We build belt axes and gantries and want a NEMA 23 stepper motor with built-in position feedback, made under contract to our label.
The axes lie level, so nothing has to be held with the power off.

1. Volume is 20,000 a year. We aim for EUR 60 ex works, complete and tested.
2. It bolts to our NEMA 23 plate: four 5.1 mm holes on a 47.14 mm square and a pilot of 38.1 mm h8, 1.6 mm high. The body stays within 57 mm square, connectors apart. Cap screws with 8.5 mm heads go in from the motor's side. Only pilot and shaft may stand in front of the face.
3. The shaft is 6.35 mm h6 and stands out 20.6 mm, with a flat 16 mm long and 5.8 mm across. It takes 52 N sideways at the middle of the flat and 15 N pushing inward.
4. Full step 1.8 degrees. Holding torque 2 N m, running torque 1.68 N m up to 100 rpm, and 0.45 N m left at 2,200 rpm on 48 V.
5. Our drive gives 24 to 48 V and 4.2 A rms a phase. With both phases at 4.2 A, the windings may lose 18 W at most, measured at 20 °C.
6. Feedback is 500 lines a turn with an index, 5 V supply, RS422 outputs.
7. Our cables need two male M12 A-coded connectors, five pins for the motor and eight for the feedback. The cable plugs are up to 20 mm across and sit side by side.
8. Everything behind the mounting face fits in 110 mm. Connectors may stand out on one side only, up to 50 mm from the shaft's axis. Mass is 1.3 kg at most.
9. The housing is IP65, the shaft exit IP52.
10. The motor may stand at full current for hours in 40 °C air, bolted to an aluminium plate. The windings stay within class B, 130 °C.

## Design

**What the axis asks**

1. **Loads.** The 52 N side load acts 12.6 mm in front of the face. The bearing centres lie 4.7 and 68.5 mm behind it, so the front bearing carries 52 × (63.8 + 17.3) / 63.8 = 66 N and the rear one 14 N. Stock 608 bearings have a static rating above 1 kN, so strength isn't the problem. The problem is keeping a small air gap open.

**2 N m inside a 57 mm square**

2. **The stator iron is the outer wall.** A tube round the stack would seal easily. But even at the full 57 mm, a 1.5 mm wall would cut the yoke behind a pole from 3.2 to 2.0 mm, and half the flux of a 5.4 mm pole neck needs 2.7 mm. So the 56.4 mm stack stays bare, sealed by paint. Its corners are cut back to 19 mm from the middle planes, which leaves about 4.55 mm round each mounting hole for a screw head of 4.25 mm radius.

3. **Two magnets, four cores.** Each ring magnet, 32 x 10.5 x 1.25 mm, sits between two toothed cores of 11.5 mm. One magnet between two 23 mm cores would save a part, but its 718 mm² would have to feed twice the tooth face. The cores of a pair are offset by half a tooth, 3.6 degrees. Like poles face each other in the middle. The rotor is 48.5 mm long in a 53 mm stator.

4. **Teeth.** Fifty rotor teeth and two phases give 1.8 degrees. Eight poles carry six teeth each, at 6.9 degrees instead of the rotor's 7.2. Each tooth is then 0.3 × 50 = 15 electrical degrees out of step with the next, and over six teeth the fourth harmonic, the main part of the detent torque, cancels. This costs about a tenth of the useful torque.

5. **Sheet.** 0.35 mm sheet would lose less at the 1,833 Hz of top speed, but needs 151 sheets where 0.5 mm needs 106. The cost aim decides for 0.5 mm M400-50A.

6. **Winding.** Each pole has 20 turns of 0.7 mm wire, four coils to a phase. A turn is about 138 mm long, so with its coil ends a phase has 0.0172 × 11.15 / 0.385 = 0.50 ohm. Two phases lose 2 × 4.2² × 0.50 = 17.6 W. More turns would help at standstill, but inductance grows with their square and 48 V would drive less current at 2,200 rpm.

**Keeping the rotor off the stator**

7. **Gap.** It is 0.065 mm: bore 35 JS5, rotor 34.87 js5. I estimate that the magnets pull an off-centre rotor aside with 6 N per micrometre.

8. **Bells centred in the bore.** Locating them on the stack's outside would add the stamping's error. Instead, each bell's bearing hub enters the honed bore with a 34.995 js6 spigot. At the limits, the smallest gap of 59 µm loses 4 at the spigot, 11 at the bearing seat and 10 to runout. About 34 µm remain for bearing play, bending, heat and the magnets' pull.

9. **Shaft.** Under the rotor it is 10.08 mm thick. For a load at mid-span its stiffness is 48EI/L³ = 18 N/µm, three times the pull. A plain 6.35 mm bar gives under 3 and would be drawn over. It is stainless 303, since ordinary steel would short-circuit the magnets. Where the 6.35 mm end meets the journal, the side load gives 52 × 13.5 / 25.1 = 28 MPa. Tripled for the sharp corner and with 2 N m of torque, it comes to 109 MPa; 303 bears about 240 in endless bending.

10. **End play.** Two nested wave washers push the rear bearing forward with about 31 N, twice the rated thrust. A harder push meets a stop after 0.2 mm, while the code disc has 0.8 mm on each side. A shim before the front bearing, 0.1 to 1.3 mm, takes up the stack's tolerance.

**Feedback and connectors in one bay**

11. **Connectors beside the encoder.** On the rear cover, their 14.2 mm would bring the length to 112 mm, over the limit. On the side they reach 42 mm from the axis. Spaced at 22.8 mm, they leave 2.8 mm between 20 mm plugs. They are pushed through from inside already wired, and a flat stops them turning while the nut is tightened. The motor connector has 8 A contacts, since the common 4 A kind is below 4.2 A.

12. **Encoder.** A bought optical kit gives the 500 lines and index; our board is to add the RS422 driver, which isn't in the model yet. A moulded cap keeps loose leads off the disc.

13. **Coil ends.** Sixteen ends spliced by hand would be slow and easy to mix up. They rise into the notches of a ring board, which joins them into two phases and leads to a keyed four-way header. Four 0.5 mm² leads run from its plug to the motor connector and a fifth earths the housing. Eight 0.14 mm² leads serve the encoder.

14. **Sealing.** Sealant closes both faces of the stack and the tie screws' pockets. The tie threads are blind. O-rings of 1 mm are squeezed to 0.8 mm in the ports, and a sponge gasket from 1.5 to 1.0 mm under the cover.

**Making**

- Front bell, rear housing, cover: die-cast A380. Bells are machined only at fits, faces, ports, holes and the gasket's recess. Milling them from bar would take far more machine time, against the cost aim.
- Laminations: stamped with interlocking pegs. The bore is honed on the whole stack, the rim ground on the whole rotor.
- Insulators and encoder cap: moulded in PA6-GF30, with draft.
- Shaft: turned, knurled and milled, then ground between centres.
- Coils: needle-wound in place; a 2 mm lane between coils passes a 1.6 mm needle.
- Films and gasket: cut on steel-rule dies.
- Ring board and encoder board: etched and routed FR4.
- Bought: bearings, magnets, springs, shims, encoder kit, connectors, plugs, screws.

**Assembly and service**

1. Stack the stator, hone it, push in the insulators and wind.
2. Solder the header to the ring board. Lay film and board on the rear insulator, heat-stake the board and solder the coil ends.
3. Press the cores on the shaft with the magnets glued between them, grind, magnetise, and press on the bearings.
4. Fit the wired connectors into the empty rear housing, then washers, shim and film.
5. Add stator, rotor and front bell. Tighten four M3 x 68 tie screws, which engage 7.2 mm of thread.
6. Screw down the encoder board, then the wheel to the shaft's end. Fit the earth tag and both plugs.
7. Close the cover.

Four cover screws open the bay for service. The sealed motor section stays shut.

**Check against the brief**

1. Cost: not costed. Die castings, 0.5 mm sheet, stock bearings and the bought encoder kit serve it, but parts, labour and the final test must be priced before release.
2. Mounting: met. The body is 56.4 mm square and the tie screw heads lie 0.8 mm behind the face.
3. Shaft: sizes met. Side load and thrust are met for strength and spring force. Running clear under side load is to be tested: with every fit at its limit and the motor hot, I estimate only 0.002 mm of gap left. So the fits or the runout must be tightened first.
4. Step angle: met. Torque: to be tested. I estimate 2.0 to 2.4 N m at a full step but 1.8 to 2.0 between two, which falls short. We have to ask the buyer whether 2 N m at full steps is enough; if not, the stack must grow. Running torques need a pull-out test.
5. Winding loss: to be tested. The sum gives 17.6 W cold at the wire's nominal size, and its tolerance can use up the rest, so each phase must measure 0.51 ohm at most.
6. Feedback: lines, index and supply are met by the kit. RS422: to be tested; the line driver isn't drawn and has to be chosen and placed.
7. Connectors: met. They are male and A-coded, with five and eight pins, 22.8 mm apart for 20 mm plugs.
8. Size and mass: met, at 98 mm, 42 mm and 1.14 kg.
9. IP65: to be tested; it relies on paint and sealant over the stack. IP52: to be tested; the shaft exit has only the bearing's shield, with no lip seal. The front 608 needs rubber seals instead, which fit the same seat.
10. Heat: to be tested. In free air, 17.6 W over 0.025 m² at 10 W/m²K gives about 70 K. At 130 °C copper loses 43% more, 25 W, which gives 100 K and misses the limit. The plate has to carry part of the heat; how much, and the plate size it takes, must be worked out with the buyer.

design.py (build123d, millimetres) builds the pieces and their assembly, and ends with product, the parts list, where each made piece names the folder of its shop programs. Part 1 of 2:

FILE: design.py
"""Two-phase hybrid stepper motor, NEMA 23, 2 N m, with optical encoder and two M12 connectors.

Most pieces are built with the motor's axis along their own z, pointing rearward.
"""
import math
from functools import cache

from build123d import *


# Frame
FRAME = 56.4
CORNER_R = 3
CHANNEL_AT = 19  # the corner channels begin this far from the middle planes
CHANNEL_R = 4.6
CHANNEL_EDGE_R = 1.5
STOCK = 0.4  # left on the castings where they are machined
CAST_R = 0.8  # inside corners of the castings

# NEMA 23 face
MOUNT_SQUARE = 47.14
MOUNT_D = 5.1
MOUNT_CHAMFER = 0.4
PILOT_D = 38.1
PILOT_H = 1.6
PILOT_CHAMFER = 0.3
RELIEF_W = 1
RELIEF_DEPTH = 0.1  # runs out as the turning tool leaves it
OPENING_D = 10.5

# Front bell
FLANGE_T = 5
FLANGE_CHAMFER = 0.6
BELL_L = 11
BELL_DRAFT = 1
BELL_FLOOR = 4.5
TIE_OUT, TIE_SIDE = 25.4, 15.8
TIE_L = 68  # its tip stays in full thread on the shortest stack
POCKET_W = 8.2
POCKET_DEPTH = 3.2  # keeps the heads behind the mounting face
POCKET_DRAFT = 3
POCKET_MOUTH_R = 1.2
TIE_HEAD_D, SEALANT_H = 5.6, 0.8
M3_CLEAR = 3.4

# Coil room and bearing hub of both bells
ROOM = 25.9  # apothem of the octagon at the joint face
ROOM_R = 2
ROOM_DRAFT = 2
SPIGOT_D = 34.995  # a transition fit in the stator bore, so that the magnets can't draw a bell aside
SPIGOT_RUNOUT = 0.02  # to the bearing seat
SPIGOT_L = 1.5
SPIGOT_RELIEF = 0.25
HUB_DRAFT = 1.5
HUB_MOUTH_D = 30
LEAD_IN = 0.3

# Shielded ball bearing 608, in H6 seats and tight on its journal
BEARING_BORE, BEARING_D, BEARING_W = 8, 22, 7
INNER_RING_D = 12.5
BALL_D, BALL_CIRCLE = 4, 15
SEAT_D = 22.007
JOURNAL_D = 8.005
SEAT_RELIEF_D, SEAT_RELIEF = 18.6, 0.3
FRONT_BEARING_Z = 1.2
# The stack is gauged under load, and a sheet added or left off brings it to 53 +-0.25. The shim before the front bearing,
# one or two rings that make 0.1 to 1.3 in tenths, takes up the rest and the bearings' widths: it moves the whole rotor, and so sets spring, stop and code disc within 0.08
SHIM_OD, SHIM_ID, SHIM_T = 21, 15, 0.5
FRONT_SEAT_Z = FRONT_BEARING_Z - SHIM_T
# Two nested wave washers press a second shim on the rear bearing's outer ring
WAVE_OD, WAVE_ID, WAVE_T, WAVE_HIGH, WAVE_BORE = 18.6, 15.3, 0.25, 1.45, 19
WAVE_ROOM = 1.6  # free, the pair is 2.15 high: 31 N, twice the rated thrust
STOP_GAP = 0.2  # a harder push lays that shim on the seat's shoulder, with each washer at 21 of its 25 N and the disc still free

# Stator sheets
SHEET = 0.5
STATOR_SHEETS = 106
STACK_L = STATOR_SHEETS * SHEET
STACK_END = BELL_L + STACK_L
POLES = 8
BORE_D = 35
YOKE = 25  # apothem of the slots' backs
NECK_W = 5.4
SHOE_AT = 19.8
SHOE_SLOPE = 20
SLOT_MOUTH = 2.3
SLOT_R = 0.8
POLE_TEETH = 6
POLE_TOOTH_PITCH = 6.9
POLE_GAP = (1.4, 0.9, 0.9)  # between two teeth: mouth, bottom, depth; the tips, a third of the pitch wide, saturate before neck and shoe
TIE_HOLE_D = 3.3
DIMPLE_D, DIMPLE_H, DIMPLE_GRIP = 1.6, 0.25, 0.02  # half-sheared interlocks
STATOR_DIMPLE_R = 26

# Rotor
AIR_GAP = 0.065
ROTOR_D = BORE_D - 2 * AIR_GAP
ROTOR_TEETH = 50
ROTOR_GAP = (1.45, 0.9, 1)
ROTOR_DIMPLE_R = 11
CORE_SHEETS = 23
CORE_L = CORE_SHEETS * SHEET
CORE_BORE, CORE_SEAT_D = 10, 10.08  # pressed on a straight knurl, which is drawn plain
CORE_LEAD_D, CORE_LEAD_L = 9.8, 3  # the taper on which a core is started and indexed
MAGNET_D, MAGNET_BORE, MAGNET_T = 32, 10.5, 1.25
ROTOR_Z = BELL_L + 2.2
MODULE_L = 2 * CORE_L + MAGNET_T
# Cores, magnets and glue are gauged under load as one set before they are pressed on. A sheet added or left off brings
# the set to 48.5 +0 -0.5, so that the last core stays clear of the rear hub with the shaft on its stop
ROTOR_END = ROTOR_Z + 2 * MODULE_L

# Insulators
FRONT_SLEEVE_L = 28
REAR_SLEEVE_L = STACK_L - FRONT_SLEEVE_L - 0.6
SLEEVE_WALL = 0.9
SLEEVE_PLAY = 0.02  # at the root; it grows toward the tip
SLEEVE_DRAFT = 0.5
PLATE_T = 1
PLATE_BORE = 36.6
ROOT_R = 0.3
RIM_OUT, RIM_IN = 25.3, 24.25
FLAG_IN, FLAG_OUT, FLAG_W, FLAG_H = 19, 19.9, 10.6, 5.8
REAR_RIM_H = 7
WIRE_SLOT_W = 1  # in the rear rim, for each coil's start and finish
LUG_W = 5
LUG_ANGLES = (45, 135, 315)
LUG_HEAD_H, LUG_HEAD_LAP = 0.6, 1  # heat-staked over the ring board

# Coils: 20 turns of 0.7 wire, 0.5 ohm a phase of four
WIRE_D = 0.7
WIRE_PITCH = 0.75  # over the enamel, which is not drawn
WIRE_R, WIRE_EASE = 1, 0.05  # innermost bend
COIL_SIDE = NECK_W / 2 + 1.5  # innermost layer, from the pole's middle
COIL_END = STACK_L / 2 + PLATE_T + 0.5
COIL_TOP = YOKE - 1.5  # the row next to the yoke
# Five layers from the pole outward, to and fro. Rows count half pitches from the yoke; even ones lie left of the pole, odd ones right.
# A lane of 2 stays free between two coils, for a needle of 1.6.
COIL_LAYERS = (range(0, 8), range(6, -1, -1), range(1, 9), range(9, -1, -1), range(1, 8))
LEAD_SIDE = COIL_SIDE + (len(COIL_LAYERS) - 1) * WIRE_PITCH  # both ends rise in the rim, this far from the pole's middle
LEAD_R = 0.7
LEAD_AT, LEAD_TIP = COIL_TOP + 2 * LEAD_R, 21.3
START_H, FINISH_H = 5.5, 4.5  # where the start is hooked over a step of the rim, and where the finish crosses to the rim

# Ring board, its header and the films on both its sides
BOARD_T = 1.6
RING_OUT, RING_BORE = 25.1, 37
RING_Z = STACK_END + REAR_RIM_H
LEAD_NOTCH_W, LEAD_NOTCH_FLARE = 1.3, 0.3  # open to the edge: no wire is threaded
HEADER_AT = 21.5
HEADER_PITCH = 2.5
HEADER_HOLE_D = 1.1
HEADER_L, HEADER_W, HEADER_H = 11, 4.4, 10
HEADER_FLOOR, HEADER_PIN, HEADER_PIN_H = 3, 0.64, 8.5
PHASE_PLUG_OUT, PHASE_CONTACT_D = 5, 1.8
BARB_H, BARB_L, BARB_W = 0.35, 1.2, 2  # the catches of both plugs
LATCH_L, LATCH_W, LATCH_T, HEADER_BARB_Z = 5, 4, 0.8, 6.5
FILM_T, FILM_OUT, FILM_BORE = 0.25, 24.1, 38.4

# Rear housing, from its joint face
HOUSING_L = 32
HOUSING_DRAFT = 0.5
HOUSING_PARTING = 8
CHANNEL_END = 5
PORT_Z = 21.5
PORT_SPACING = 22.8
PORT_SEAT = 27.75  # spot face for the collars
PORT_SEAT_D = 18.4
# Its inside
PORT_D, PORT_WALL = 14.1, 2.75
PORT_KEY_PLAY, PORT_KEY_R, PORT_KEY_L = 0.1, 4, 2.5  # the recess inside each port, whose flat keeps the connector from turning
REAR_BEARING_AT = 1
REAR_SHIM_AT = REAR_BEARING_AT + BEARING_W
STOP_AT = REAR_SHIM_AT + SHIM_T + STOP_GAP
REAR_SEAT_END = REAR_SHIM_AT + SHIM_T + WAVE_ROOM
REAR_FLOOR = 10.5
WALL_BACK = 13
BAY = 24.9  # half width of the encoder bay at its mouth
BAY_PORT_SIDE = 24
BAY_DRAFT = 1.5
BOSS_TOP = 17.5
BOSS_D = 6
CENTRE_BOSS_D, CENTRE_HOLE_D = 12.8, 8.6
BOARD_PILOT_D, BOARD_PILOT_H = 11.3, 1.4
WINDOW_L, WINDOW_W, WINDOW_AT = 12.2, 5.8, 21.3
EARTH_AT = (-12, -19)
EARTH_TURN = 20
TIE_THREAD_L, COVER_THREAD_L, READER_THREAD_L = 10, 7, 4.9
COVER_SCREW_AT = 24
CORNER_BOSS_R = 3.8
CORNER_CORE_AT, CORNER_CORE_L, CORNER_CORE_W, CORNER_CORE_END = 27.9, 8, 2.2, 8.5  # slots that lighten the corners

# Rear cover and gasket
COVER = FRAME - 0.4
COVER_T = 2
COVER_R = 2.8
COVER_EDGE_R = 0.5
COVER_Z = STACK_END + HOUSING_L
LENGTH = COVER_Z + COVER_T
COVER_SCREW_L, COVER_HEAD_D, COVER_SINK_D = 8, 5.5, 6.3  # ISO 7046 and its countersink
# The cover seats on metal; its tongue enters a recess in the rim and squeezes the gasket by a third
RECESS, RECESS_DEPTH, RECESS_R, SCREW_LAND_R = 27, 1.5, 2, 2.3
GASKET_T, GASKET_W, GASKET_PLAY = 1.5, 3.1, 0.1
TONGUE_H, TONGUE_PLAY, TONGUE_DRAFT = 0.5, 0.15, 10

# Encoder
ENCODER_Z = STACK_END + BOSS_TOP
ENCODER_HOLE_D = BOARD_PILOT_D + 0.2
READER_SCREWS = [(-14.7, -10.5), (-14.7, 10.5)]
READER_NOSE, READER_BACK, READER_W, READER_H = 8.9, 20.8, 26.6, 10.2
READER_PINS = [(-19, 2.54 * k) for k in range(-2, 3)]
READER_PIN_HOLE_D = 1
M25_CLEAR = 2.7
READER_BUSH_D = 4  # the screws clamp the board through these, and don't squeeze the reader
DISC_D, DISC_T = 25.4, 0.2
DISC_ABOVE_BOARD = 5.3
WHEEL_HUB_D, WHEEL_HUB_L, WHEEL_H = 13, 4.8, 7.5
WHEEL_BORE, WHEEL_BORE_L = 6, 6.3  # its floor is screwed on the shaft's end, which sets the disc in the middle of the slot
WHEEL_Z = ENCODER_Z + BOARD_T + DISC_ABOVE_BOARD - WHEEL_HUB_L
# The cap keeps the leads off the disc. Until the wheel is on the shaft, the cap's neck centres its hub, which stands on the board.
CAP_IN, CAP_WALL, CAP_ROOM_H, CAP_DRAFT = 13.5, 1.2, 6.7, 1
CAP_NECK_BORE = WHEEL_HUB_D + 0.9
CAP_H = HOUSING_L - BOSS_TOP - BOARD_T - 0.4  # the cover keeps it from lifting
CAP_PLAY = 0.2  # round the reader
CAP_PEG_AT, CAP_PEG_TURN, CAP_FOOT_D = 15.6, 110, 3.6
CAP_PEG_D, CAP_HOLE_D = 2.08, 2
SOCKET_AT = (2, 19.9)
SOCKET_PITCH = 1.25
SOCKET_L, SOCKET_IN, SOCKET_OUT, SOCKET_H = 13.25, 1.75, 2.5, 4.05
SOCKET_DEPTH, SOCKET_KEY_Y = 3, 2.05
SOCKET_PIN, SOCKET_PIN_Y, SOCKET_PIN_TIP = 0.3, 0.25, 3.2
SOCKET_PINS = [SOCKET_PITCH * (k - 3.5) for k in range(8)]
SIGNAL_PLUG_OUT, SIGNAL_CONTACT_D = 3, 0.9

# Shaft
SHAFT_D = 6.35
SHAFT_OUT = 20.6
TIP_CHAMFER = 0.5
FLAT_L, FLAT_ACROSS = 16, 5.8
CENTRE_CONE_D, CENTRE_DRILL_D, CENTRE_DEPTH = 3.2, 1.6, 3.5
# Its part inside the motor
JOURNAL_START = 0.9
COLLAR_D = 12
REAR_BEARING_Z = STACK_END + REAR_BEARING_AT
JOURNAL_END = REAR_BEARING_Z + BEARING_W + 0.5
STEP_D, STUB_D = 6.9, 5.99
STUB_Z = WHEEL_Z - 0.8
SHAFT_END = WHEEL_Z + WHEEL_BORE_L
END_CONE_D, END_THREAD_L = 4, 6  # the rear centre hole is tapped M3
UNDERCUT_W, UNDERCUT = 1, 0.3

# M12 x 1 A-coded male connectors (IEC 61076-2-101), from their seat
COLLAR_AF, COLLAR_OVER, COLLAR_H = 17, 18, 3.6
COLLAR_TURN, COLLAR_BAND = 15, 0.9
SHELL_FOOT_D, SHELL_NECK_D = 13.4, 10.9
M12_D, M12_PITCH, M12_FROM, M12_TO = 12, 1, 5.2, 12.8
INSERT_D, INSERT_BORE, INSERT_TOP, INSERT_FLOOR = 10.5, 8.3, 14.2, 4.8
PIN_TOP, MOTOR_PIN_D, SIGNAL_PIN_D = 12.3, 1, 0.8
KEY_TURN = 45
# They are of the rear-mount kind: wired beforehand, pushed through the wall from inside, and held by the collar, a nut
PORT_THREAD, PORT_PITCH = 14, 1
SHELL_FLANGE_D, SHELL_FLANGE_T, SHELL_FLAT = 16, 1.5, 7.3
TAIL_L = PORT_WALL + SHELL_FLANGE_T
CUP_END = TAIL_L + 3
SHELL_BORE, INSERT_BEAD_D, INSERT_BEAD_L = 9.6, 11, 1.5
O_RING_BORE, O_RING_CORD, O_RING_GROOVE, O_RING_AT = 12.5, 1, 1.3, 1.65  # in the shell, squeezed by a fifth in the port

# Leads
PHASE_LEAD_D, SIGNAL_LEAD_D = 1.3, 0.8
# By pin: the run behind the connector and the rise over the plug. Each is long enough to hang its plug over the bay's rim.
PHASE_LOOPS = ((3, 6.5), (2, 8.5), (4.5, 8.5), (6, 10.5))
SIGNAL_LOOPS = ((3, 5), (4, 6), (3.5, 5.5), (6, 6), (8, 5), (4, 6.5), (11, 8), (6.5, 5))
EARTH_RUN, EARTH_WAY = 10, (5.5, -17.5, 22)  # between the cap and the phase plug

UP = (Align.CENTER, Align.CENTER, Align.MIN)
DOWN = (Align.CENTER, Align.CENTER, Align.MAX)


def tan(degrees):
    return math.tan(math.radians(degrees))


def turned(point, degrees):
    c, s = math.cos(math.radians(degrees)), math.sin(math.radians(degrees))
    return point[0] * c - point[1] * s, point[0] * s + point[1] * c


def four(point):
    return [turned(point, 90 * k) for k in range(4)]


TIE_SCREWS = four((TIE_OUT, -TIE_SIDE))
STATOR_HOLES = TIE_SCREWS + four((TIE_OUT, TIE_SIDE))
MOUNT_HOLES = four((MOUNT_SQUARE / 2, MOUNT_SQUARE / 2))
COVER_SCREWS = four((COVER_SCREW_AT, COVER_SCREW_AT))
STATOR_DIMPLES = four((STATOR_DIMPLE_R, 0))
ROTOR_DIMPLES = four((ROTOR_DIMPLE_R, 0))
POLE_ANGLES = [360 / POLES * k for k in range(POLES)]
SLOT_ANGLES = [a + 180 / POLES for a in POLE_ANGLES]
POLE_GAP_ANGLES = [a + POLE_TOOTH_PITCH * (k + 1 - POLE_TEETH / 2) for a in POLE_ANGLES for k in range(POLE_TEETH - 1)]
HEADER_PINS = [(HEADER_PITCH * (k - 1.5), -HEADER_AT) for k in range(4)]
CAP_PEGS = [turned((CAP_PEG_AT, 0), CAP_PEG_TURN + a) for a in (0, 180)]
PORTS = (-PORT_SPACING / 2, PORT_SPACING / 2)  # motor, encoder


# ---------------------------------------------------------------- shared sketches

def section(points):
    """A half section (radius, z), ready to be revolved about z."""
    with BuildSketch(Plane.XZ) as half:
        Polygon(*points, align=None)
    return half.sketch


def octagon(apothem, z=0, corner=0):
    with BuildSketch(Plane.XY.offset(z)) as shape:
        RegularPolygon(apothem, POLES, major_radius=False, rotation=180 / POLES)
        if corner:
            fillet(shape.vertices(), corner)
    return shape.sketch


def frame_corners():
    """The scalloped outline of the stack as (x, y, radius)."""
    half = FRAME / 2
    quarter = [((half, CHANNEL_AT), CHANNEL_EDGE_R), ((CHANNEL_AT, CHANNEL_AT), CHANNEL_R), ((CHANNEL_AT, half), CHANNEL_EDGE_R)]
    return [(*turned(p, 90 * k), r) for k in range(4) for p, r in quarter]


def rounded(corners, z=0):
    """A sketch from corners (x, y, radius)."""
    with BuildSketch(Plane.XY.offset(z)) as shape:
        Polygon(*[c[:2] for c in corners], align=None)
        for radius in {c[2] for c in corners} - {0}:
            spots = [c[:2] for c in corners if c[2] == radius]
            fillet([v for v in shape.vertices() if any(math.dist((v.X, v.Y), s) < 1e-4 for s in spots)], radius)
    return shape.sketch


def slot_corners(inset, mouth, radius, throat=None):
    """One winding slot about +y, set in from the iron; with a throat it runs on inward to that radius."""
    half = 180 / POLES
    sin, cos = math.sin(math.radians(half)), math.cos(math.radians(half))
    neck, back = NECK_W / 2 + inset, YOKE - inset
    shoe = SHOE_AT + NECK_W / 2 * tan(SHOE_SLOPE) + inset / math.cos(math.radians(SHOE_SLOPE))
    tip = (shoe * sin - mouth / 2) / (cos + sin * tan(SHOE_SLOPE))
    on_pole = [((neck, back), radius), ((neck, shoe - neck * tan(SHOE_SLOPE)), radius), ((tip, shoe - tip * tan(SHOE_SLOPE)), 0)]
    left = [(*turned(p, half), r) for p, r in on_pole] + ([(-mouth / 2, throat, 0)] if throat else [])
    return [(0, back / cos, radius), *left, *[(-x, y, r) for x, y, r in reversed(left)]]


def gap_corners(radius, sizes, way):
    """The gap between two teeth about +y, cut outward (way 1) or inward (-1) from a circle."""
    mouth, bottom, depth = sizes
    lead = (mouth - bottom) / 2 / depth * 0.3
    right = [(mouth / 2 + lead, radius - way * 0.3), (bottom / 2, radius + way * depth)]
    corners = right + [(-x, y) for x, y in reversed(right)]
    return corners[::way]


# ---------------------------------------------------------------- castings

def hub(root, tip, seat_end):
    """A bell's bearing hub as cast, with a cored seat; it stands from z = root to z = tip."""
    way = math.copysign(1, tip - root)
    outside, cored = SPIGOT_D / 2 + STOCK, BEARING_D / 2 - STOCK
    cone_end = tip - way * SPIGOT_L
    return [(outside + abs(tip - root) * tan(HUB_DRAFT), root), (outside, tip), (HUB_MOUTH_D / 2, tip),
            (cored, cone_end), (cored - abs(cone_end - seat_end) * tan(HUB_DRAFT), seat_end)]


def coil_room(mouth, floor, tip, seat_end):
    """What the die cores out of a bell on the stator's side: the room for the end turns, and the bearing seat."""
    way = math.copysign(1, mouth - floor)
    profile = hub(floor, tip, seat_end)
    with BuildPart() as room:
        extrude(octagon(ROOM, mouth, ROOM_R), amount=abs(mouth - floor), dir=(0, 0, -way), taper=ROOM_DRAFT)
        revolve(section([(0, floor), *profile[:2], (0, tip)]), Axis.Z, mode=Mode.SUBTRACT)
        fillet(room.edges().filter_by_position(Axis.Z, floor - 0.01, floor + 0.01), CAST_R)
        revolve(section([(0, tip), *profile[2:], (0, seat_end)]), Axis.Z)
        fillet(room.edges().filter_by_position(Axis.Z, seat_end - 0.01, seat_end + 0.01), CAST_R)
    return room.part


def spigot_cut(face, way):
    """What the lathe takes off a bell's joint face and spigot; the spigot points along way. A film of sealant closes the joint."""
    r, tip = SPIGOT_D / 2, face + way * SPIGOT_L
    relief, reach = face - way * SPIGOT_RELIEF, r + 2
    return section([(r, relief), (reach, relief), (reach, face), (FRAME, face), (FRAME, tip + way), (0, tip + way), (0, tip), (r - LEAD_IN, tip), (r, tip - way * LEAD_IN)])


def seat_cut(face, way, floor):
    """The bored bearing seat with its lead-in."""
    r = SEAT_D / 2
    return section([(0, floor), (r, floor), (r, face - way * LEAD_IN), (r + 2 + LEAD_IN, face + way * 2), (0, face + way * 2)])


def screw_pocket():
    """The pocket of a tie screw's head, open to the flange's edge."""
    def outline(z):
        half = POCKET_W / 2 - z * tan(POCKET_DRAFT)
        edge = FRAME / 2 - FLANGE_CHAMFER
        side = [(TIE_OUT - half, half, half - 0.05), (edge, half, POCKET_MOUTH_R), (edge + 2, half + 2, 0)]
        return rounded([(x, way * y - TIE_SIDE, r) for way in (1, -1) for x, y, r in side[::-way]], z)

    with BuildPart() as pocket:
        loft([outline(POCKET_DEPTH), outline(-1)], ruled=True)
        fillet(pocket.edges().group_by(Axis.Z)[-1].filter_by_position(Axis.X, 0, FRAME / 2 + 1), 0.5)
    return pocket.part


@cache
def front_room():
    return coil_room(BELL_L + STOCK, BELL_FLOOR, BELL_L + SPIGOT_L, FRONT_SEAT_Z + STOCK)


@cache
def front_casting():
    mouth, tip = BELL_L + STOCK, BELL_L + SPIGOT_L
    with BuildPart() as bell:
        with BuildSketch(Plane.XY.offset(FLANGE_T)):
            RectangleRounded(FRAME, FRAME, CORNER_R)
        extrude(amount=-FLANGE_T - STOCK, taper=BELL_DRAFT)
        chamfer(bell.edges().group_by(Axis.Z)[0], FLANGE_CHAMFER + STOCK)
        extrude(rounded(frame_corners(), FLANGE_T), amount=mouth - FLANGE_T, taper=BELL_DRAFT)
        with Locations((0, 0, -STOCK)):
            Cone(PILOT_D / 2 + STOCK - 0.1, PILOT_D / 2 + STOCK, PILOT_H - STOCK, align=DOWN)
        revolve(section([(0, BELL_FLOOR), *hub(BELL_FLOOR, tip, 0)[:2], (0, tip)]), Axis.Z)
        add(front_room(), mode=Mode.SUBTRACT)
        with Locations((0, 0, -PILOT_H)):
            Cone(OPENING_D / 2 - STOCK, OPENING_D / 2 - STOCK - 0.2, PILOT_H + FRONT_SEAT_Z + STOCK, align=UP, mode=Mode.SUBTRACT)
        with PolarLocations(0, 4):
            add(screw_pocket(), mode=Mode.SUBTRACT)
    return bell.part


def make_front_bell():
    pilot = PILOT_D / 2
    with BuildPart() as bell:
        add(front_casting())
        # NEMA 23 face: flange, pilot and the relief at its foot
        revolve(section([(FRAME, 0), (pilot + RELIEF_W, 0), (pilot, RELIEF_DEPTH), (pilot, PILOT_CHAMFER - PILOT_H),
                         (pilot - PILOT_CHAMFER - 1, -PILOT_H - 1), (FRAME, -PILOT_H - 1)]), Axis.Z, mode=Mode.SUBTRACT)
        revolve(spigot_cut(BELL_L, 1), Axis.Z, mode=Mode.SUBTRACT)
        revolve(seat_cut(BELL_L, 1, FRONT_SEAT_Z), Axis.Z, mode=Mode.SUBTRACT)
        with Locations((0, 0, FRONT_SEAT_Z)):
            Cylinder(SEAT_RELIEF_D / 2, SEAT_RELIEF, align=DOWN, mode=Mode.SUBTRACT)
        Hole(OPENING_D / 2)
        with Locations(*[Location((x, y, 0), (180, 0, 0)) for x, y in MOUNT_HOLES]):
            CounterSinkHole(MOUNT_D / 2, MOUNT_D / 2 + MOUNT_CHAMFER, FLANGE_T + 1, 90)
        with Locations(*TIE_SCREWS):
            Hole(M3_CLEAR / 2)
    return bell.part


def bay_corners(boss_r, inner_r):
    """The mouth of the encoder bay, round the four screw bosses, as (x, y, radius)."""
    b = COVER_SCREW_AT - boss_r
    corners = []
    for k, (near, far) in enumerate(((BAY_PORT_SIDE, BAY), (BAY, BAY), (BAY, BAY), (BAY, BAY_PORT_SIDE))):
        corners += [(*turned(p, 90 * k), r) for p, r in (((near, b), inner_r), ((b, b), min(near, far, b + boss_r + inner_r) - b - inner_r - 0.1), ((b, far), inner_r))]
    return corners


@cache
def channel_tool():
    """One corner channel with its ball-shaped end."""
    with BuildPart() as tool:
        with Locations((CHANNEL_AT, CHANNEL_AT, CHANNEL_END)):
            Box(20, 20, 20, align=(Align.MIN, Align.MIN, Align.MAX))
        corner = Vector(CHANNEL_AT, CHANNEL_AT, CHANNEL_END)
        fillet([e for e in tool.edges() if e.distance_to(corner) < 0.01], CHANNEL_R)
    return tool.part


@cache
def rear_blank():
    """The outside of the rear housing as cast."""
    with BuildPart() as blank:
        with BuildSketch(Plane.XY.offset(HOUSING_PARTING)) as waist:
            RectangleRounded(FRAME, FRAME, CORNER_R)
        extrude(waist.sketch, amount=-HOUSING_PARTING - STOCK, taper=HOUSING_DRAFT)
        with PolarLocations(0, 4):
            add(channel_tool(), mode=Mode.SUBTRACT)
        fillet([e for e in blank.edges(Select.NEW) if e.center().Z > -STOCK + 0.01], CHANNEL_EDGE_R)
        extrude(waist.sketch, amount=HOUSING_L + STOCK - HOUSING_PARTING, taper=HOUSING_DRAFT)
    return blank.part


@cache
def bay_core():
    """What the die cores out from the rear: the encoder bay round its bosses, the shaft's way and the header's window."""
    mouth, top = HOUSING_L + STOCK, BOSS_TOP + STOCK
    with BuildPart() as core:
        extrude(rounded(bay_corners(CORNER_BOSS_R, 1.5), mouth), amount=WALL_BACK - mouth, taper=BAY_DRAFT)
        with Locations(*[(x, y, WALL_BACK) for x, y in (*READER_SCREWS, EARTH_AT)]):
            Cone(BOSS_D / 2 + 0.2, BOSS_D / 2, top - WALL_BACK, align=UP, mode=Mode.SUBTRACT)
        with Locations((0, 0, WALL_BACK)):
            Cone(CENTRE_BOSS_D / 2 + 0.2, CENTRE_BOSS_D / 2, BOSS_TOP + BOARD_PILOT_H - WALL_BACK, align=UP, mode=Mode.SUBTRACT)
        fillet(core.edges().group_by(Axis.Z)[0], CAST_R)
        with Locations((0, 0, REAR_SEAT_END - STOCK)):
            Cone(CENTRE_HOLE_D / 2 - 0.3, CENTRE_HOLE_D / 2 + 0.2, BOSS_TOP + BOARD_PILOT_H - REAR_SEAT_END + STOCK, align=UP)
        with BuildSketch(Plane.XY.offset(REAR_FLOOR - CAST_R)), Locations((0, -WINDOW_AT)):
            RectangleRounded(WINDOW_L, WINDOW_W, 0.6)
        extrude(amount=WALL_BACK + 2 * CAST_R - REAR_FLOOR, taper=-ROOM_DRAFT)
        with BuildSketch(Plane.XY.offset(WALL_BACK + CAST_R)), PolarLocations(CORNER_CORE_AT, 4, 45):
            SlotOverall(CORNER_CORE_L, CORNER_CORE_W, rotation=90)
        extrude(amount=CORNER_CORE_END - WALL_BACK - CAST_R, taper=ROOM_DRAFT)
    return core.part


@cache
def rear_room():
    with BuildPart() as room:
        add(coil_room(-STOCK, REAR_FLOOR, -SPIGOT_L, STOP_AT - STOCK))
        with Locations((0, 0, STOP_AT - STOCK)):
            Cone(WAVE_BORE / 2 - STOCK, WAVE_BORE / 2 - STOCK - 0.2, REAR_SEAT_END - STOP_AT, align=UP)
    return room.part


@cache
def rear_casting():
    tip = -SPIGOT_L
    with BuildPart() as housing:
        add(rear_blank())
        revolve(section([(0, REAR_FLOOR), *hub(REAR_FLOOR, tip, 0)[:2], (0, tip)]), Axis.Z)
        add(rear_room(), mode=Mode.SUBTRACT)
        add(bay_core(), mode=Mode.SUBTRACT)
    return housing.part


def tapped(d, pitch, length):
    """A blind tapped hole down from z = 0: the thread, three more half pitches of drilled hole, and the drill's point."""
    core, drilled = (d - pitch) / 2, length + 1.5 * pitch
    with BuildPart() as hole:
        revolve(section([(0, 0), (d / 2, 0), (d / 2, -length), (core, -length), (core, -drilled), (0, -drilled - core / tan(70))]), Axis.Z)
    return hole.part


def recess_corners(inset):
    """The outline of the gasket's recess, which passes inside the four screws, or a line set in from it."""
    side, land = RECESS - inset, COVER_SCREW_AT - SCREW_LAND_R - inset
    tip = max(RECESS_R - inset, 0.5)
    quarter = [((side, land), tip), ((land, land), min(SCREW_LAND_R + inset, side - land - tip - 0.2)), ((land, side), tip)]
    return [(*turned(p, 90 * k), r) for k in range(4) for p, r in quarter]


def port_cut():
    """A port along z, from its seat: the spot face, the bore with its lead-in for the O-ring, and the keyed recess behind it."""
    bore, round_, flat = PORT_D / 2, SHELL_FLANGE_D / 2 + 2 * PORT_KEY_PLAY, SHELL_FLAT + PORT_KEY_PLAY
    with BuildPart() as port:
        with BuildSketch(Plane.XY.offset(-PORT_WALL)) as recess:
            with BuildLine():
                Polyline((0, -round_), (flat, -round_), (flat, round_), (0, round_))
                ThreePointArc((0, round_), (-round_, 0), (0, -round_))
            make_face()
            fillet(recess.vertices().group_by(Axis.X)[-1], PORT_KEY_R)
        extrude(amount=-PORT_KEY_L)
        revolve(section([(0, 1), (PORT_SEAT_D / 2, 1), (PORT_SEAT_D / 2, 0), (bore, 0), (bore, LEAD_IN - PORT_WALL), (bore + LEAD_IN, -PORT_WALL), (0, -PORT_WALL)]), Axis.Z)
    return port.part


def make_rear_housing():
    with BuildPart() as housing:
        add(rear_casting())
        revolve(spigot_cut(0, -1), Axis.Z, mode=Mode.SUBTRACT)
        revolve(seat_cut(0, -1, STOP_AT), Axis.Z, mode=Mode.SUBTRACT)
        with Locations((0, 0, STOP_AT)):
            Cylinder(WAVE_BORE / 2, REAR_SEAT_END - STOP_AT, align=UP, mode=Mode.SUBTRACT)
        with Locations(*[Location((x, y, 0), (180, 0, 0)) for x, y in TIE_SCREWS]):
            add(tapped(3, 0.5, TIE_THREAD_L), mode=Mode.SUBTRACT)
        # the cover's face with the gasket's recess, and the seat and pilot of the encoder board
        split(bisect_by=Plane.XY.offset(HOUSING_L), keep=Keep.BOTTOM)
        extrude(rounded(recess_corners(0), HOUSING_L), amount=-RECESS_DEPTH, mode=Mode.SUBTRACT)
        pilot, top = BOARD_PILOT_D / 2, BOSS_TOP + BOARD_PILOT_H
        revolve(section([(pilot, BOSS_TOP), (CENTRE_BOSS_D / 2 + 1, BOSS_TOP), (CENTRE_BOSS_D / 2 + 1, top), (pilot - LEAD_IN, top), (pilot, top - LEAD_IN)]), Axis.Z, mode=Mode.SUBTRACT)
        with Locations(*[(x, y, BOSS_TOP) for x, y in (*READER_SCREWS, EARTH_AT)]):
            Cylinder(BOSS_D / 2 + 0.5, 1, align=UP, mode=Mode.SUBTRACT)
        with Locations(*[(x, y, BOSS_TOP) for x, y in READER_SCREWS]):
            add(tapped(2.5, 0.45, READER_THREAD_L), mode=Mode.SUBTRACT)
        with Locations((*EARTH_AT, BOSS_TOP)):
            Hole(3 / 2, BOSS_TOP - REAR_FLOOR + 1)
        with Locations(*[(x, y, HOUSING_L) for x, y in COVER_SCREWS]):
            add(tapped(3, 0.5, COVER_THREAD_L), mode=Mode.SUBTRACT)
        with Locations(*[Location((PORT_SEAT, y, PORT_Z), (0, 90, 0)) for y in PORTS]):
            add(port_cut(), mode=Mode.SUBTRACT)
    return housing.part


def make_rear_cover():
    with BuildPart() as cover:
        with BuildSketch():
            RectangleRounded(COVER, COVER, COVER_R)
        extrude(amount=COVER_T, taper=ROOM_DRAFT)
        fillet(cover.edges().group_by(Axis.Z)[-1], COVER_EDGE_R)
        extrude(rounded(recess_corners(TONGUE_PLAY)), amount=-TONGUE_H, taper=TONGUE_DRAFT)
        extrude(rounded(recess_corners(GASKET_W)), amount=-TONGUE_H, taper=-TONGUE_DRAFT, mode=Mode.SUBTRACT)
        with Locations(*[(x, y, COVER_T) for x, y in COVER_SCREWS]):
            CounterSinkHole(M3_CLEAR / 2, COVER_SINK_D / 2, COVER_T, 90)
    return cover.part


def make_cover_gasket():
    with BuildPart() as gasket:
        with BuildSketch():
            add(rounded(recess_corners(GASKET_PLAY)))
            add(rounded(recess_corners(GASKET_PLAY + GASKET_W)), mode=Mode.SUBTRACT)
        extrude(amount=GASKET_T)
    return gasket.part


# ---------------------------------------------------------------- iron

@cache
def stator_sketch():
    with BuildSketch() as sheet:
        add(rounded(frame_corners()))
        Circle(BORE_D / 2, mode=Mode.SUBTRACT)
        with Locations(*[Rot(0, 0, a) for a in SLOT_ANGLES]):
            add(rounded(slot_corners(0, SLOT_MOUTH, SLOT_R, BORE_D / 2 - 1)), mode=Mode.SUBTRACT)
        with Locations(*[Rot(0, 0, a) for a in POLE_GAP_ANGLES]):
            Polygon(*gap_corners(BORE_D / 2, POLE_GAP, 1), align=None, mode=Mode.SUBTRACT)
        with Locations(*STATOR_HOLES):
            Circle(TIE_HOLE_D / 2, mode=Mode.SUBTRACT)
    return sheet.sketch


@cache
def rotor_sketch():
    with BuildSketch() as sheet:
        Circle(ROTOR_D / 2)
        Circle(CORE_BORE / 2, mode=Mode.SUBTRACT)
        with PolarLocations(0, ROTOR_TEETH):
            Polygon(*gap_corners(ROTOR_D / 2, ROTOR_GAP, -1), align=None, mode=Mode.SUBTRACT)
    return sheet.sketch


def lamination(sketch, dimples, last):
    """Each sheet's pegs are pressed into the pits of the next; the last of a stack has holes in their place."""
    with BuildPart() as sheet:
        extrude(sketch, amount=SHEET)
        with Locations(*dimples):
            Cylinder(DIMPLE_D / 2, SHEET if last else DIMPLE_H, align=UP, mode=Mode.SUBTRACT)
        if not last:
            with Locations(*[(x, y, SHEET) for x, y in dimples]):
                Cylinder((DIMPLE_D + DIMPLE_GRIP) / 2, DIMPLE_H, align=UP)
    return sheet.part


def make_stator_lamination():
    return lamination(stator_sketch(), STATOR_DIMPLES, False)


def make_stator_end_lamination():
    return lamination(stator_sketch(), STATOR_DIMPLES, True)


def make_rotor_lamination():
    return lamination(rotor_sketch(), ROTOR_DIMPLES, False)


def make_rotor_end_lamination():
    return lamination(rotor_sketch(), ROTOR_DIMPLES, True)


# ---------------------------------------------------------------- shaft

# The steps on either side of the collar: diameter, from, to, chamfer at the outer end.
COLLAR_Z = FRONT_BEARING_Z + BEARING_W
FRONT_STEPS = [(SHAFT_D, -SHAFT_OUT, JOURNAL_START, TIP_CHAMFER), (JOURNAL_D, JOURNAL_START, COLLAR_Z, LEAD_IN)]
REAR_STEPS = [(CORE_SEAT_D, ROTOR_Z, REAR_BEARING_Z, 0), (JOURNAL_D, REAR_BEARING_Z, JOURNAL_END, LEAD_IN), (STEP_D, JOURNAL_END, STUB_Z, 0), (STUB_D, STUB_Z, SHAFT_END, LEAD_IN)]
# Undercuts at the shoulders: diameter, from. The one at the cores only squares the corner.
FRONT_UNDERCUTS = [(BEARING_BORE - UNDERCUT, COLLAR_Z - UNDERCUT_W)]
REAR_UNDERCUTS = [(STUB_D - UNDERCUT, STUB_Z), (BEARING_BORE - UNDERCUT, REAR_BEARING_Z), (CORE_SEAT_D, ROTOR_Z)]
CENTRE_CONE_L = (CENTRE_CONE_D - CENTRE_DRILL_D) / 2 / tan(30)


def make_shaft():
    def rim(d, z):
        return [e for e in shaft.edges().filter_by(GeomType.CIRCLE) if abs(e.radius - d / 2) < 1e-3 and abs(e.arc_center.Z - z) < 1e-3]

    centre = [(0, 0), (CENTRE_CONE_D / 2, 0), (CENTRE_DRILL_D / 2, CENTRE_CONE_L), (CENTRE_DRILL_D / 2, CENTRE_DEPTH), (0, CENTRE_DEPTH + CENTRE_DRILL_D / 2 / tan(59))]
    with BuildPart() as shaft:
        for d, start, end, _ in (*FRONT_STEPS, (COLLAR_D, COLLAR_Z, ROTOR_Z, 0), *REAR_STEPS):
            with Locations((0, 0, start)):
                Cylinder(d / 2, end - start, align=UP)
        for d, start, end, edge in FRONT_STEPS + REAR_STEPS:
            if edge:
                chamfer(rim(d, start if start < COLLAR_Z else end), edge)
        revolve(section([(CORE_SEAT_D / 2, REAR_BEARING_Z - CORE_LEAD_L), (COLLAR_D, REAR_BEARING_Z), (CORE_LEAD_D / 2, REAR_BEARING_Z)]), Axis.Z, mode=Mode.SUBTRACT)
        for d, z in FRONT_UNDERCUTS + REAR_UNDERCUTS:
            revolve(section([(d / 2, z), (COLLAR_D, z), (COLLAR_D, z + UNDERCUT_W), (d / 2, z + UNDERCUT_W)]), Axis.Z, mode=Mode.SUBTRACT)
        revolve(section([(r, z - SHAFT_OUT) for r, z in centre]), Axis.Z, mode=Mode.SUBTRACT)
        with Locations((0, 0, SHAFT_END)):
            add(tapped(3, 0.5, END_THREAD_L), mode=Mode.SUBTRACT)
            Cone(0, END_CONE_D / 2, END_CONE_D / 2 / tan(30), align=DOWN, mode=Mode.SUBTRACT)
        with Locations((FLAT_ACROSS - SHAFT_D / 2, 0, -SHAFT_OUT)):
            Box(SHAFT_D, SHAFT_D, FLAT_L, align=(Align.MIN, Align.CENTER, Align.MIN), mode=Mode.SUBTRACT)
    return shaft.part


# ---------------------------------------------------------------- winding

def sleeve_inset(z):
    return SLEEVE_PLAY - z * tan(SLEEVE_DRAFT)


@cache
def sleeve_body(length):
    """The outside of one slot sleeve, which tapers to its tip."""
    with BuildPart() as body:
        loft([rounded(slot_corners(sleeve_inset(z), 1.6, SLOT_R + 0.1), z) for z in (0, -length)], ruled=True)
    return body.part


@cache
def sleeve_room(length):
    with BuildPart() as room:
        loft([rounded(slot_corners(sleeve_inset(z) + SLEEVE_WALL, SLOT_MOUTH + 0.6 - 2 * sleeve_inset(z), 0.3, BORE_D / 2 - 1), z) for z in (PLATE_T + 2 * ROOT_R, -length)], ruled=True)
    return room.part


@cache
def insulator(rim_h, sleeve_l):
    """An end plate with a sleeve for each slot; a rim and eight flags keep the end turns in place."""
    with BuildPart() as body:
        extrude(octagon(RIM_OUT, corner=1), amount=rim_h, taper=SLEEVE_DRAFT)
        extrude(octagon(RIM_IN, PLATE_T, 0.5), amount=rim_h, taper=-SLEEVE_DRAFT, mode=Mode.SUBTRACT)
        Cylinder(PLATE_BORE / 2, PLATE_T, align=UP, mode=Mode.SUBTRACT)
        with BuildSketch(Plane.XY.offset(PLATE_T), mode=Mode.PRIVATE) as flag:
            Circle(FLAG_OUT)
            Circle(FLAG_IN, mode=Mode.SUBTRACT)
            Rectangle(FLAG_W, FRAME, align=(Align.CENTER, Align.MIN), mode=Mode.INTERSECT)
        flag = extrude(flag.sketch, amount=FLAG_H - PLATE_T, taper=SLEEVE_DRAFT, mode=Mode.PRIVATE)
        with PolarLocations(0, POLES):
            add(flag)
        fillet([e for e in body.edges().filter_by_position(Axis.Z, PLATE_T - 0.01, PLATE_T + 0.01) if math.hypot(e.center().X, e.center().Y) > PLATE_BORE / 2 + 0.1], ROOT_R)
        with PolarLocations(0, POLES, 180 / POLES):
            add(sleeve_body(sleeve_l))
            add(sleeve_room(sleeve_l), mode=Mode.SUBTRACT)
    return body.part


def make_front_insulator():
    with BuildPart() as body:
        add(insulator(FLAG_H, FRONT_SLEEVE_L))
    return body.part


def wire_slots():
    """One pole's two slots in the rim, in which the winder anchors the start (left, with a step) and the finish."""
    def flank(x, z, way):
        return [(x + way * half, z), (x + way * (half + (top - z) * tan(SLEEVE_DRAFT)), top)]

    half, top = WIRE_SLOT_W / 2, REAR_RIM_H + 0.5
    with BuildPart() as slots:
        with BuildSketch(Plane.XZ.offset(-RIM_OUT - 0.5)):
            for x, floor in ((-COIL_SIDE, PLATE_T), (LEAD_SIDE, FINISH_H - half)):
                Polygon(*flank(x, floor, 1), *reversed(flank(x, floor, -1)), align=None)
            Polygon((-COIL_SIDE, START_H - half), (-COIL_SIDE, top), *reversed(flank(-LEAD_SIDE, START_H - half, -1)), align=None)
        extrude(amount=RIM_OUT - RIM_IN + 0.5 + ROOT_R + 0.1)
    return slots.part


LUG_OUT = RIM_OUT - REAR_RIM_H * tan(SLEEVE_DRAFT)
LUG_T = LUG_OUT - RIM_IN - (REAR_RIM_H - PLATE_T) * tan(SLEEVE_DRAFT)


def rear_insulator(lug_h):
    """With the wire slots, and the three lugs that enter the ring board's notches."""
    with BuildPart() as body:
        add(insulator(REAR_RIM_H, REAR_SLEEVE_L))
        with PolarLocations(0, POLES):
            add(wire_slots(), mode=Mode.SUBTRACT)
        with BuildSketch(Plane.XY.offset(REAR_RIM_H)), Locations(*[Rot(0, 0, a) * Pos(0, LUG_OUT - LUG_T / 2) for a in LUG_ANGLES]):
            Rectangle(LUG_W, LUG_T)
        extrude(amount=lug_h, taper=SLEEVE_DRAFT)
    return body.part


def make_rear_insulator():
    with BuildPart() as body:
        add(rear_insulator(BOARD_T))
        with Locations(*[Rot(0, 0, a) * Pos(0, LUG_OUT, REAR_RIM_H + BOARD_T) for a in LUG_ANGLES]):
            Box(LUG_W, LUG_T + LUG_HEAD_LAP, LUG_HEAD_H, align=(Align.CENTER, Align.MAX, Align.MIN))
    return body.part


def coil_corners():
    """The wire's way round a pole that lies along +y, as (corner, bend radius): from its start on the ring board, layer by layer, to its finish."""
    def run(layer, row, z):
        return Vector((COIL_SIDE + layer * WIRE_PITCH) * (1 if row % 2 else -1), COIL_TOP - row * WIRE_PITCH / 2, z)

    def lead(*corners):
        return [(Vector(x, y, STACK_L / 2 + z), LEAD_R) for x, y, z in corners]

    runs = [(layer, row) for layer, rows in enumerate(COIL_LAYERS) for row in rows]
    pad, low = REAR_RIM_H + BOARD_T + WIRE_D / 2, PLATE_T + WIRE_PITCH / 2
    way = lead((-LEAD_SIDE, LEAD_TIP, pad), (-LEAD_SIDE, LEAD_AT, pad), (-LEAD_SIDE, LEAD_AT, START_H), (-COIL_SIDE, LEAD_AT, START_H), (-COIL_SIDE, LEAD_AT, low), (-COIL_SIDE, COIL_TOP, low))
    for (layer, row), (next_layer, next_row) in zip(runs, runs[1:]):
        level = layer if next_row - row == COIL_LAYERS[layer].step else next_layer
        z = (COIL_END + level * WIRE_PITCH) * (1 if row % 2 else -1)
        way += [(run(on, at_row, z), WIRE_R + max(on - 1, 0) * WIRE_PITCH) for on, at_row in ((layer, row), (next_layer, next_row))]
    return way + lead((LEAD_SIDE, way[-1][0].Y, FINISH_H), (LEAD_SIDE, LEAD_AT, FINISH_H), (LEAD_SIDE, LEAD_AT, pad), (LEAD_SIDE, LEAD_TIP, pad))


def coil_bends():
    """Each quarter bend as (start, heading, end, new heading, radius). An end turn moves on by half a pitch, in its two bends."""
    corners, radii = zip(*coil_corners())
    legs = [b - a for a, b in zip(corners, corners[1:])]
    headings = [Vector(*map(round, leg.normalized())) for leg in legs]
    drifts = [(leg - heading * leg.dot(heading)) / 2 for leg, heading in zip(legs, headings)]
    return [(spot - before - come * radius, come, spot + after + go * radius, go, radius)
            for spot, radius, come, go, before, after in zip(corners[1:], radii[1:], headings, headings[1:], drifts, drifts[1:])]


def make_coil():
    corners, bends = coil_corners(), coil_bends()
    first = last = corners[0][0]
    with BuildPart() as coil:
        with BuildLine() as way:
            for start, come, end, go, radius in bends:
                arcs = [(start, come), (end, go)]
                if end != start + (come + go) * radius:  # a bend that moves on lies aslant, and is eased in and out
                    spot, entry, leave = (start + end + (come - go) * radius) / 2, start - come * WIRE_EASE, end + go * WIRE_EASE
                    into, out = (spot - entry).normalized(), (leave - spot).normalized()
                    arcs = [(entry - come * WIRE_EASE, come), (entry + into * WIRE_EASE, into), (leave - out * WIRE_EASE, out), (leave + go * WIRE_EASE, go)]
                if last != start:
                    Line(last, arcs[0][0])
                for (here, heading), (last, _) in zip(arcs, arcs[1:]):
                    TangentArc(here, last, tangent=heading)
            Line(last, corners[-1][0])
        with BuildSketch(Plane(first, z_dir=bends[0][1])):
            Circle(WIRE_D / 2)
        sweep(path=way.wire())
    return coil.part


def ring_corners():
    """The ring board's outline, notched for the sixteen coil ends and for the insulator's three lugs."""
    def notch(x, width, floor):
        half = width / 2
        return [((x + half + LEAD_NOTCH_FLARE, RING_OUT), 0), ((x + half, floor), 0.5), ((x - half, floor), 0.5), ((x - half - LEAD_NOTCH_FLARE, RING_OUT), 0)]

    corners, floor = [], LEAD_AT - 1
    for angle in POLE_ANGLES:
        lug = notch(0, LUG_W + 0.7, RIM_IN - 0.1) if angle in LUG_ANGLES else []
        side = [((RING_OUT * tan(180 / POLES), RING_OUT), 3), *notch(LEAD_SIDE, LEAD_NOTCH_W, floor), *lug, *notch(-LEAD_SIDE, LEAD_NOTCH_W, floor)]
        corners += [(*turned(p, angle), r) for p, r in side]
    return corners


def make_ring_board():
    with BuildPart() as board:
        with BuildSketch():
            add(rounded(ring_corners()))
            Circle(RING_BORE / 2, mode=Mode.SUBTRACT)
            with Locations(*HEADER_PINS):
                Circle(HEADER_HOLE_D / 2, mode=Mode.SUBTRACT)
        extrude(amount=BOARD_T)
    return board.part


FILM_OPENING = WINDOW_L + 1


def make_film_ring():
    with BuildPart() as film:
        with BuildSketch():
            add(octagon(FILM_OUT, corner=ROOM_R))
            Circle(FILM_BORE / 2, mode=Mode.SUBTRACT)
            Rectangle(FILM_OPENING, FRAME, align=(Align.CENTER, Align.MAX), mode=Mode.SUBTRACT)
        extrude(amount=FILM_T)
    return film.part


ENCODER_BOARD_CORNERS = [(-22, -14.5, 1.5), (0, -14.5, 1), (2, -17, 1), (8, -17, 3), (15.2, -4, 3), (15.2, 4, 3), (10.5, 13, 3), (10.5, 23.6, 1), (-18.5, 23.6, 1), (-18.5, 18.5, 1), (-22, 18.5, 1)]

def make_encoder_board():
    with BuildPart() as board:
        with BuildSketch():
            add(rounded(ENCODER_BOARD_CORNERS))
            Circle(ENCODER_HOLE_D / 2, mode=Mode.SUBTRACT)
            with Locations(*READER_SCREWS):
                Circle(M25_CLEAR / 2, mode=Mode.SUBTRACT)
            with Locations(*READER_PINS):
                Circle(READER_PIN_HOLE_D / 2, mode=Mode.SUBTRACT)
            with Locations(*CAP_PEGS):
                Circle(CAP_HOLE_D / 2, mode=Mode.SUBTRACT)
        extrude(amount=BOARD_T)
    return board.part


def reader_corners(play=0):
    """The reader's outline, or a line that far outside it."""
    shoulder, nose, half = play - 11.7, play - READER_NOSE, READER_W / 2 + play
    side = [(-READER_BACK - play, half, 1), (shoulder, half, 2), (shoulder, 8 + play / 2, 0), (nose, 5.2 + play / 2, 0)]
    return [(x, -y, r) for x, y, r in side] + side[::-1]


def cap_profile(wall):
    """A half section of the room in the encoder cap, or, with a wall, of its outside."""
    lean, roof, neck = tan(CAP_DRAFT), CAP_ROOM_H + wall, CAP_NECK_BORE / 2 + wall
    return [(0, 0), (CAP_IN + wall, 0), (CAP_IN + wall - roof * lean, roof), (neck + LEAD_IN, roof), (neck, roof + LEAD_IN), (neck - (CAP_H - roof) * lean, CAP_H), (0, CAP_H)]


@cache
def cap_room():
    with BuildPart() as room:
        revolve(section(cap_profile(0)), Axis.Z)
        fillet(room.edges().filter_by(GeomType.CIRCLE).filter_by_position(Axis.Z, CAP_ROOM_H - 0.01, CAP_ROOM_H + 0.01).sort_by(SortBy.RADIUS)[-1], CAP_WALL / 2)
    return room.part


def make_encoder_cap():
    with BuildPart() as cap:
        revolve(section(cap_profile(CAP_WALL)), Axis.Z)
        roof = CAP_ROOM_H + CAP_WALL
        fillet(cap.edges().filter_by(GeomType.CIRCLE).filter_by_position(Axis.Z, roof - 0.01, roof + 0.01).sort_by(SortBy.RADIUS)[-1], 1.5 * CAP_WALL)
        with BuildSketch(), PolarLocations(CAP_PEG_AT - CAP_FOOT_D / 2, 2, CAP_PEG_TURN):
            SlotCenterToCenter(CAP_FOOT_D, CAP_FOOT_D)
        extrude(amount=CAP_WALL, taper=CAP_DRAFT)
        add(cap_room(), mode=Mode.SUBTRACT)
        extrude(rounded(reader_corners(CAP_PLAY)), amount=CAP_H, taper=-CAP_DRAFT, mode=Mode.SUBTRACT)
        with Locations(*CAP_PEGS):
            Cylinder(CAP_PEG_D / 2, BOARD_T + LEAD_IN, align=DOWN)
        chamfer(cap.edges().group_by(Axis.Z)[0], LEAD_IN)
    return cap.part


# ---------------------------------------------------------------- bought parts

def ring(outside, bore, high, edge=0):
    with BuildPart() as part:
        Cylinder(outside / 2, high, align=UP)
        Hole(bore / 2)
        if edge:
            chamfer(part.edges().filter_by(GeomType.CIRCLE), edge)
    return part.part


def make_inner_ring():
    with BuildPart() as inner:
        add(ring(INNER_RING_D, BEARING_BORE, BEARING_W, 0.3))
        with Locations((0, 0, BEARING_W / 2)):
            Torus(BALL_CIRCLE / 2, BALL_D / 2 + 0.01, mode=Mode.SUBTRACT)
    return inner.part


def make_outer_ring():
    with BuildPart() as outer:
        add(ring(BEARING_D, INNER_RING_D + 0.5, BEARING_W, 0.3))
        with Locations((0, 0, 0), (0, 0, BEARING_W)):
            Cylinder(19.2 / 2, 0.6, mode=Mode.SUBTRACT)
        with Locations((0, 0, BEARING_W / 2)):
            Torus(BALL_CIRCLE / 2, BALL_D / 2)
    return outer.part


def make_ring_magnet():
    return ring(MAGNET_D, MAGNET_BORE, MAGNET_T, 0.2)


def make_wave_shim():
    return ring(SHIM_OD, SHIM_ID, SHIM_T)


def make_setting_shim():
    return ring(SHIM_OD, SHIM_ID, SHIM_T)


def make_wave_washer():
    def crest(radius):
        wave = (WAVE_HIGH - WAVE_T) / 2
        return Edge.make_spline([(*turned((radius, 0), a), wave + wave * math.cos(math.radians(3 * a))) for a in range(0, 360, 10)], periodic=True)

    with BuildPart() as washer:
        extrude(Face.make_surface_from_curves(crest(WAVE_ID / 2), crest(WAVE_OD / 2)), amount=WAVE_T, dir=(0, 0, 1))
    return washer.part


def make_o_ring():
    with BuildPart() as seal:
        Torus((O_RING_BORE + O_RING_CORD) / 2, O_RING_CORD / 2)
    return seal.part


def cross_recess(top, across, deep):
    with BuildPart() as recess:
        for plane in (Plane.XZ, Plane.YZ):
            with BuildSketch(plane):
                Polygon((-across / 6, top - deep), (across / 6, top - deep), (across / 2, top), (-across / 2, top), align=None)
            extrude(amount=across / 8, both=True)
        with Locations((0, 0, top)):
            Cone(across / 8, across / 3, deep, align=DOWN)
    return recess.part


def pan_screw(d, length, head_d, head_h):
    """ISO 7045."""
    with BuildPart() as screw:
        with BuildSketch(Plane.XZ):
            with BuildLine():
                Polyline((0, head_h), (0, -length), (d / 2 - 0.3, -length), (d / 2, 0.3 - length), (d / 2, 0), (head_d / 2, 0), (head_d / 2, head_h * 0.45))
                TangentArc((0, head_h), (head_d / 2, head_h * 0.45), tangent=(1, 0))
            make_face()
        revolve(axis=Axis.Z)
        add(cross_recess(head_h, head_d * 0.66, head_h * 0.75), mode=Mode.SUBTRACT)
    return screw.part


def make_tie_screw():
    return pan_screw(3, TIE_L, TIE_HEAD_D, 2.4)


def make_sealant_bead():
    """What a tie screw's head squeezes out over the floor of its pocket."""
    with BuildPart() as bead:
        add(screw_pocket())
        with Locations((0, 0, POCKET_DEPTH)):
            Box(FRAME - 0.4, FRAME, SEALANT_H, align=DOWN, mode=Mode.INTERSECT)
        with Locations(TIE_SCREWS[0]):
            Hole(TIE_HEAD_D / 2)
    return bead.part


def make_reader_screw():
    return pan_screw(2.5, 16, 5, 2.1)


def make_earth_screw():
    return pan_screw(3, 6, 5.6, 2.4)


def make_wheel_screw():
    return pan_screw(3, 6, 5.6, 2.4)


def make_cover_screw():
    """ISO 7046, M3."""
    rim, cone = (COVER_SINK_D - COVER_HEAD_D) / 2, (COVER_SINK_D - 3) / 2
    with BuildPart() as screw:
        revolve(section([(0, 0), (COVER_HEAD_D / 2, 0), (COVER_HEAD_D / 2, -rim), (1.5, -cone), (1.5, 0.3 - COVER_SCREW_L), (1.2, -COVER_SCREW_L), (0, -COVER_SCREW_L)]), Axis.Z)
        add(cross_recess(0, 3.2, 1.7), mode=Mode.SUBTRACT)
    return screw.part


# Solder tag M3
SOLDER_TAG_HOLE = 3.2  # screw hole
SOLDER_TAG_RING = 5.5  # ring's outside diameter
SOLDER_TAG_T = 0.3  # sheet thickness
SOLDER_TAG_BEND = 4.5  # from the screw to the bend
SOLDER_TAG_TAIL = 7.5  # from the bend to the tail's end
SOLDER_TAG_WIDE = 3  # tail width
SOLDER_TAG_EYE = 1.4  # wire eye
SOLDER_TAG_ANGLE = 90  # the tail's rise from flat
LOCK_WASHER_D, LOCK_WASHER_BORE, LOCK_WASHER_T = 6.2, 3.6, 0.8


def make_lock_washer():
    """DIN 127 B, pressed flat."""
    with BuildPart() as washer:
        add(ring(LOCK_WASHER_D, LOCK_WASHER_BORE, LOCK_WASHER_T))
        with Locations(Location((-LOCK_WASHER_D / 2, 0, LOCK_WASHER_T / 2), (30, 0, 0))):
            Box(LOCK_WASHER_D / 2, 0.25, 4 * LOCK_WASHER_T, mode=Mode.SUBTRACT)
    return washer.part


def make_earth_tag():
    with BuildPart() as tag:
        Cylinder(SOLDER_TAG_RING / 2, SOLDER_TAG_T, align=(Align.CENTER, Align.CENTER, Align.MIN))
        with Locations((SOLDER_TAG_BEND / 2, 0, SOLDER_TAG_T / 2)):
            Box(SOLDER_TAG_BEND, SOLDER_TAG_WIDE, SOLDER_TAG_T)
        with Locations(Location((SOLDER_TAG_BEND, 0, SOLDER_TAG_T / 2), (90, 0, 0))):
            Cylinder(SOLDER_TAG_T / 2, SOLDER_TAG_WIDE)  # rounds the bend
        with Locations(Location((SOLDER_TAG_BEND, 0, SOLDER_TAG_T / 2), (0, -SOLDER_TAG_ANGLE, 0))):
            with Locations(((SOLDER_TAG_TAIL - SOLDER_TAG_WIDE / 2) / 2, 0, 0)):
                Box(SOLDER_TAG_TAIL - SOLDER_TAG_WIDE / 2, SOLDER_TAG_WIDE, SOLDER_TAG_T)
            with Locations((SOLDER_TAG_TAIL - SOLDER_TAG_WIDE / 2, 0, 0)):
                Cylinder(SOLDER_TAG_WIDE / 2, SOLDER_TAG_T)
                Cylinder(SOLDER_TAG_EYE / 2, 3 * SOLDER_TAG_T, mode=Mode.SUBTRACT)
        Cylinder(SOLDER_TAG_HOLE / 2, 3 * SOLDER_TAG_T, mode=Mode.SUBTRACT)
    return tag.part


def make_encoder_reader():
    with BuildPart() as reader:
        extrude(rounded(reader_corners()), amount=READER_H)
        with Locations((0, 0, DISC_ABOVE_BOARD + DISC_T / 2)):
            Cylinder(DISC_D / 2 + 0.8, 1.8, mode=Mode.SUBTRACT)
        with Locations(*READER_SCREWS):
            Hole(READER_BUSH_D / 2)
        with Locations(*READER_PINS):
            Box(0.6, 0.6, BOARD_T + 1.2, align=DOWN)
    return reader.part


def make_reader_bush():
    return ring(READER_BUSH_D, M25_CLEAR, READER_H)


def make_code_wheel():
    with BuildPart() as wheel:
        Cylinder(WHEEL_HUB_D / 2, WHEEL_H, align=UP)
        chamfer(wheel.edges().group_by(Axis.Z)[-1], LEAD_IN)
        with Locations((0, 0, WHEEL_HUB_L)):
            Cylinder(DISC_D / 2, DISC_T, align=UP)
        with Locations(Rot(180, 0, 0)):
            CounterSinkHole(WHEEL_BORE / 2, WHEEL_BORE / 2 + 2 * LEAD_IN, WHEEL_BORE_L, 90)
        Hole(M3_CLEAR / 2)
    return wheel.part


def keyed(length, width, play):
    """The section of the phase plug's nose: two chamfered corners let it in one way only."""
    x, y = length / 2 - play, width / 2 - play
    return [(-x, -y, 0), (x, -y, 0), (x, y - 0.8, 0), (x - 0.8, y, 0), (0.8 - x, y, 0), (-x, y - 0.8, 0)]


def barb(plane):
    """A catch that stands on the plane's x axis: its square face at the origin, its ramp toward +x."""
    with BuildPart() as catch:
        with BuildSketch(plane):
            Polygon((0, 0), (BARB_L, 0), (BARB_L / 4, BARB_H), (0, BARB_H), align=None)
        extrude(amount=BARB_W / 2, both=True)
    return catch.part
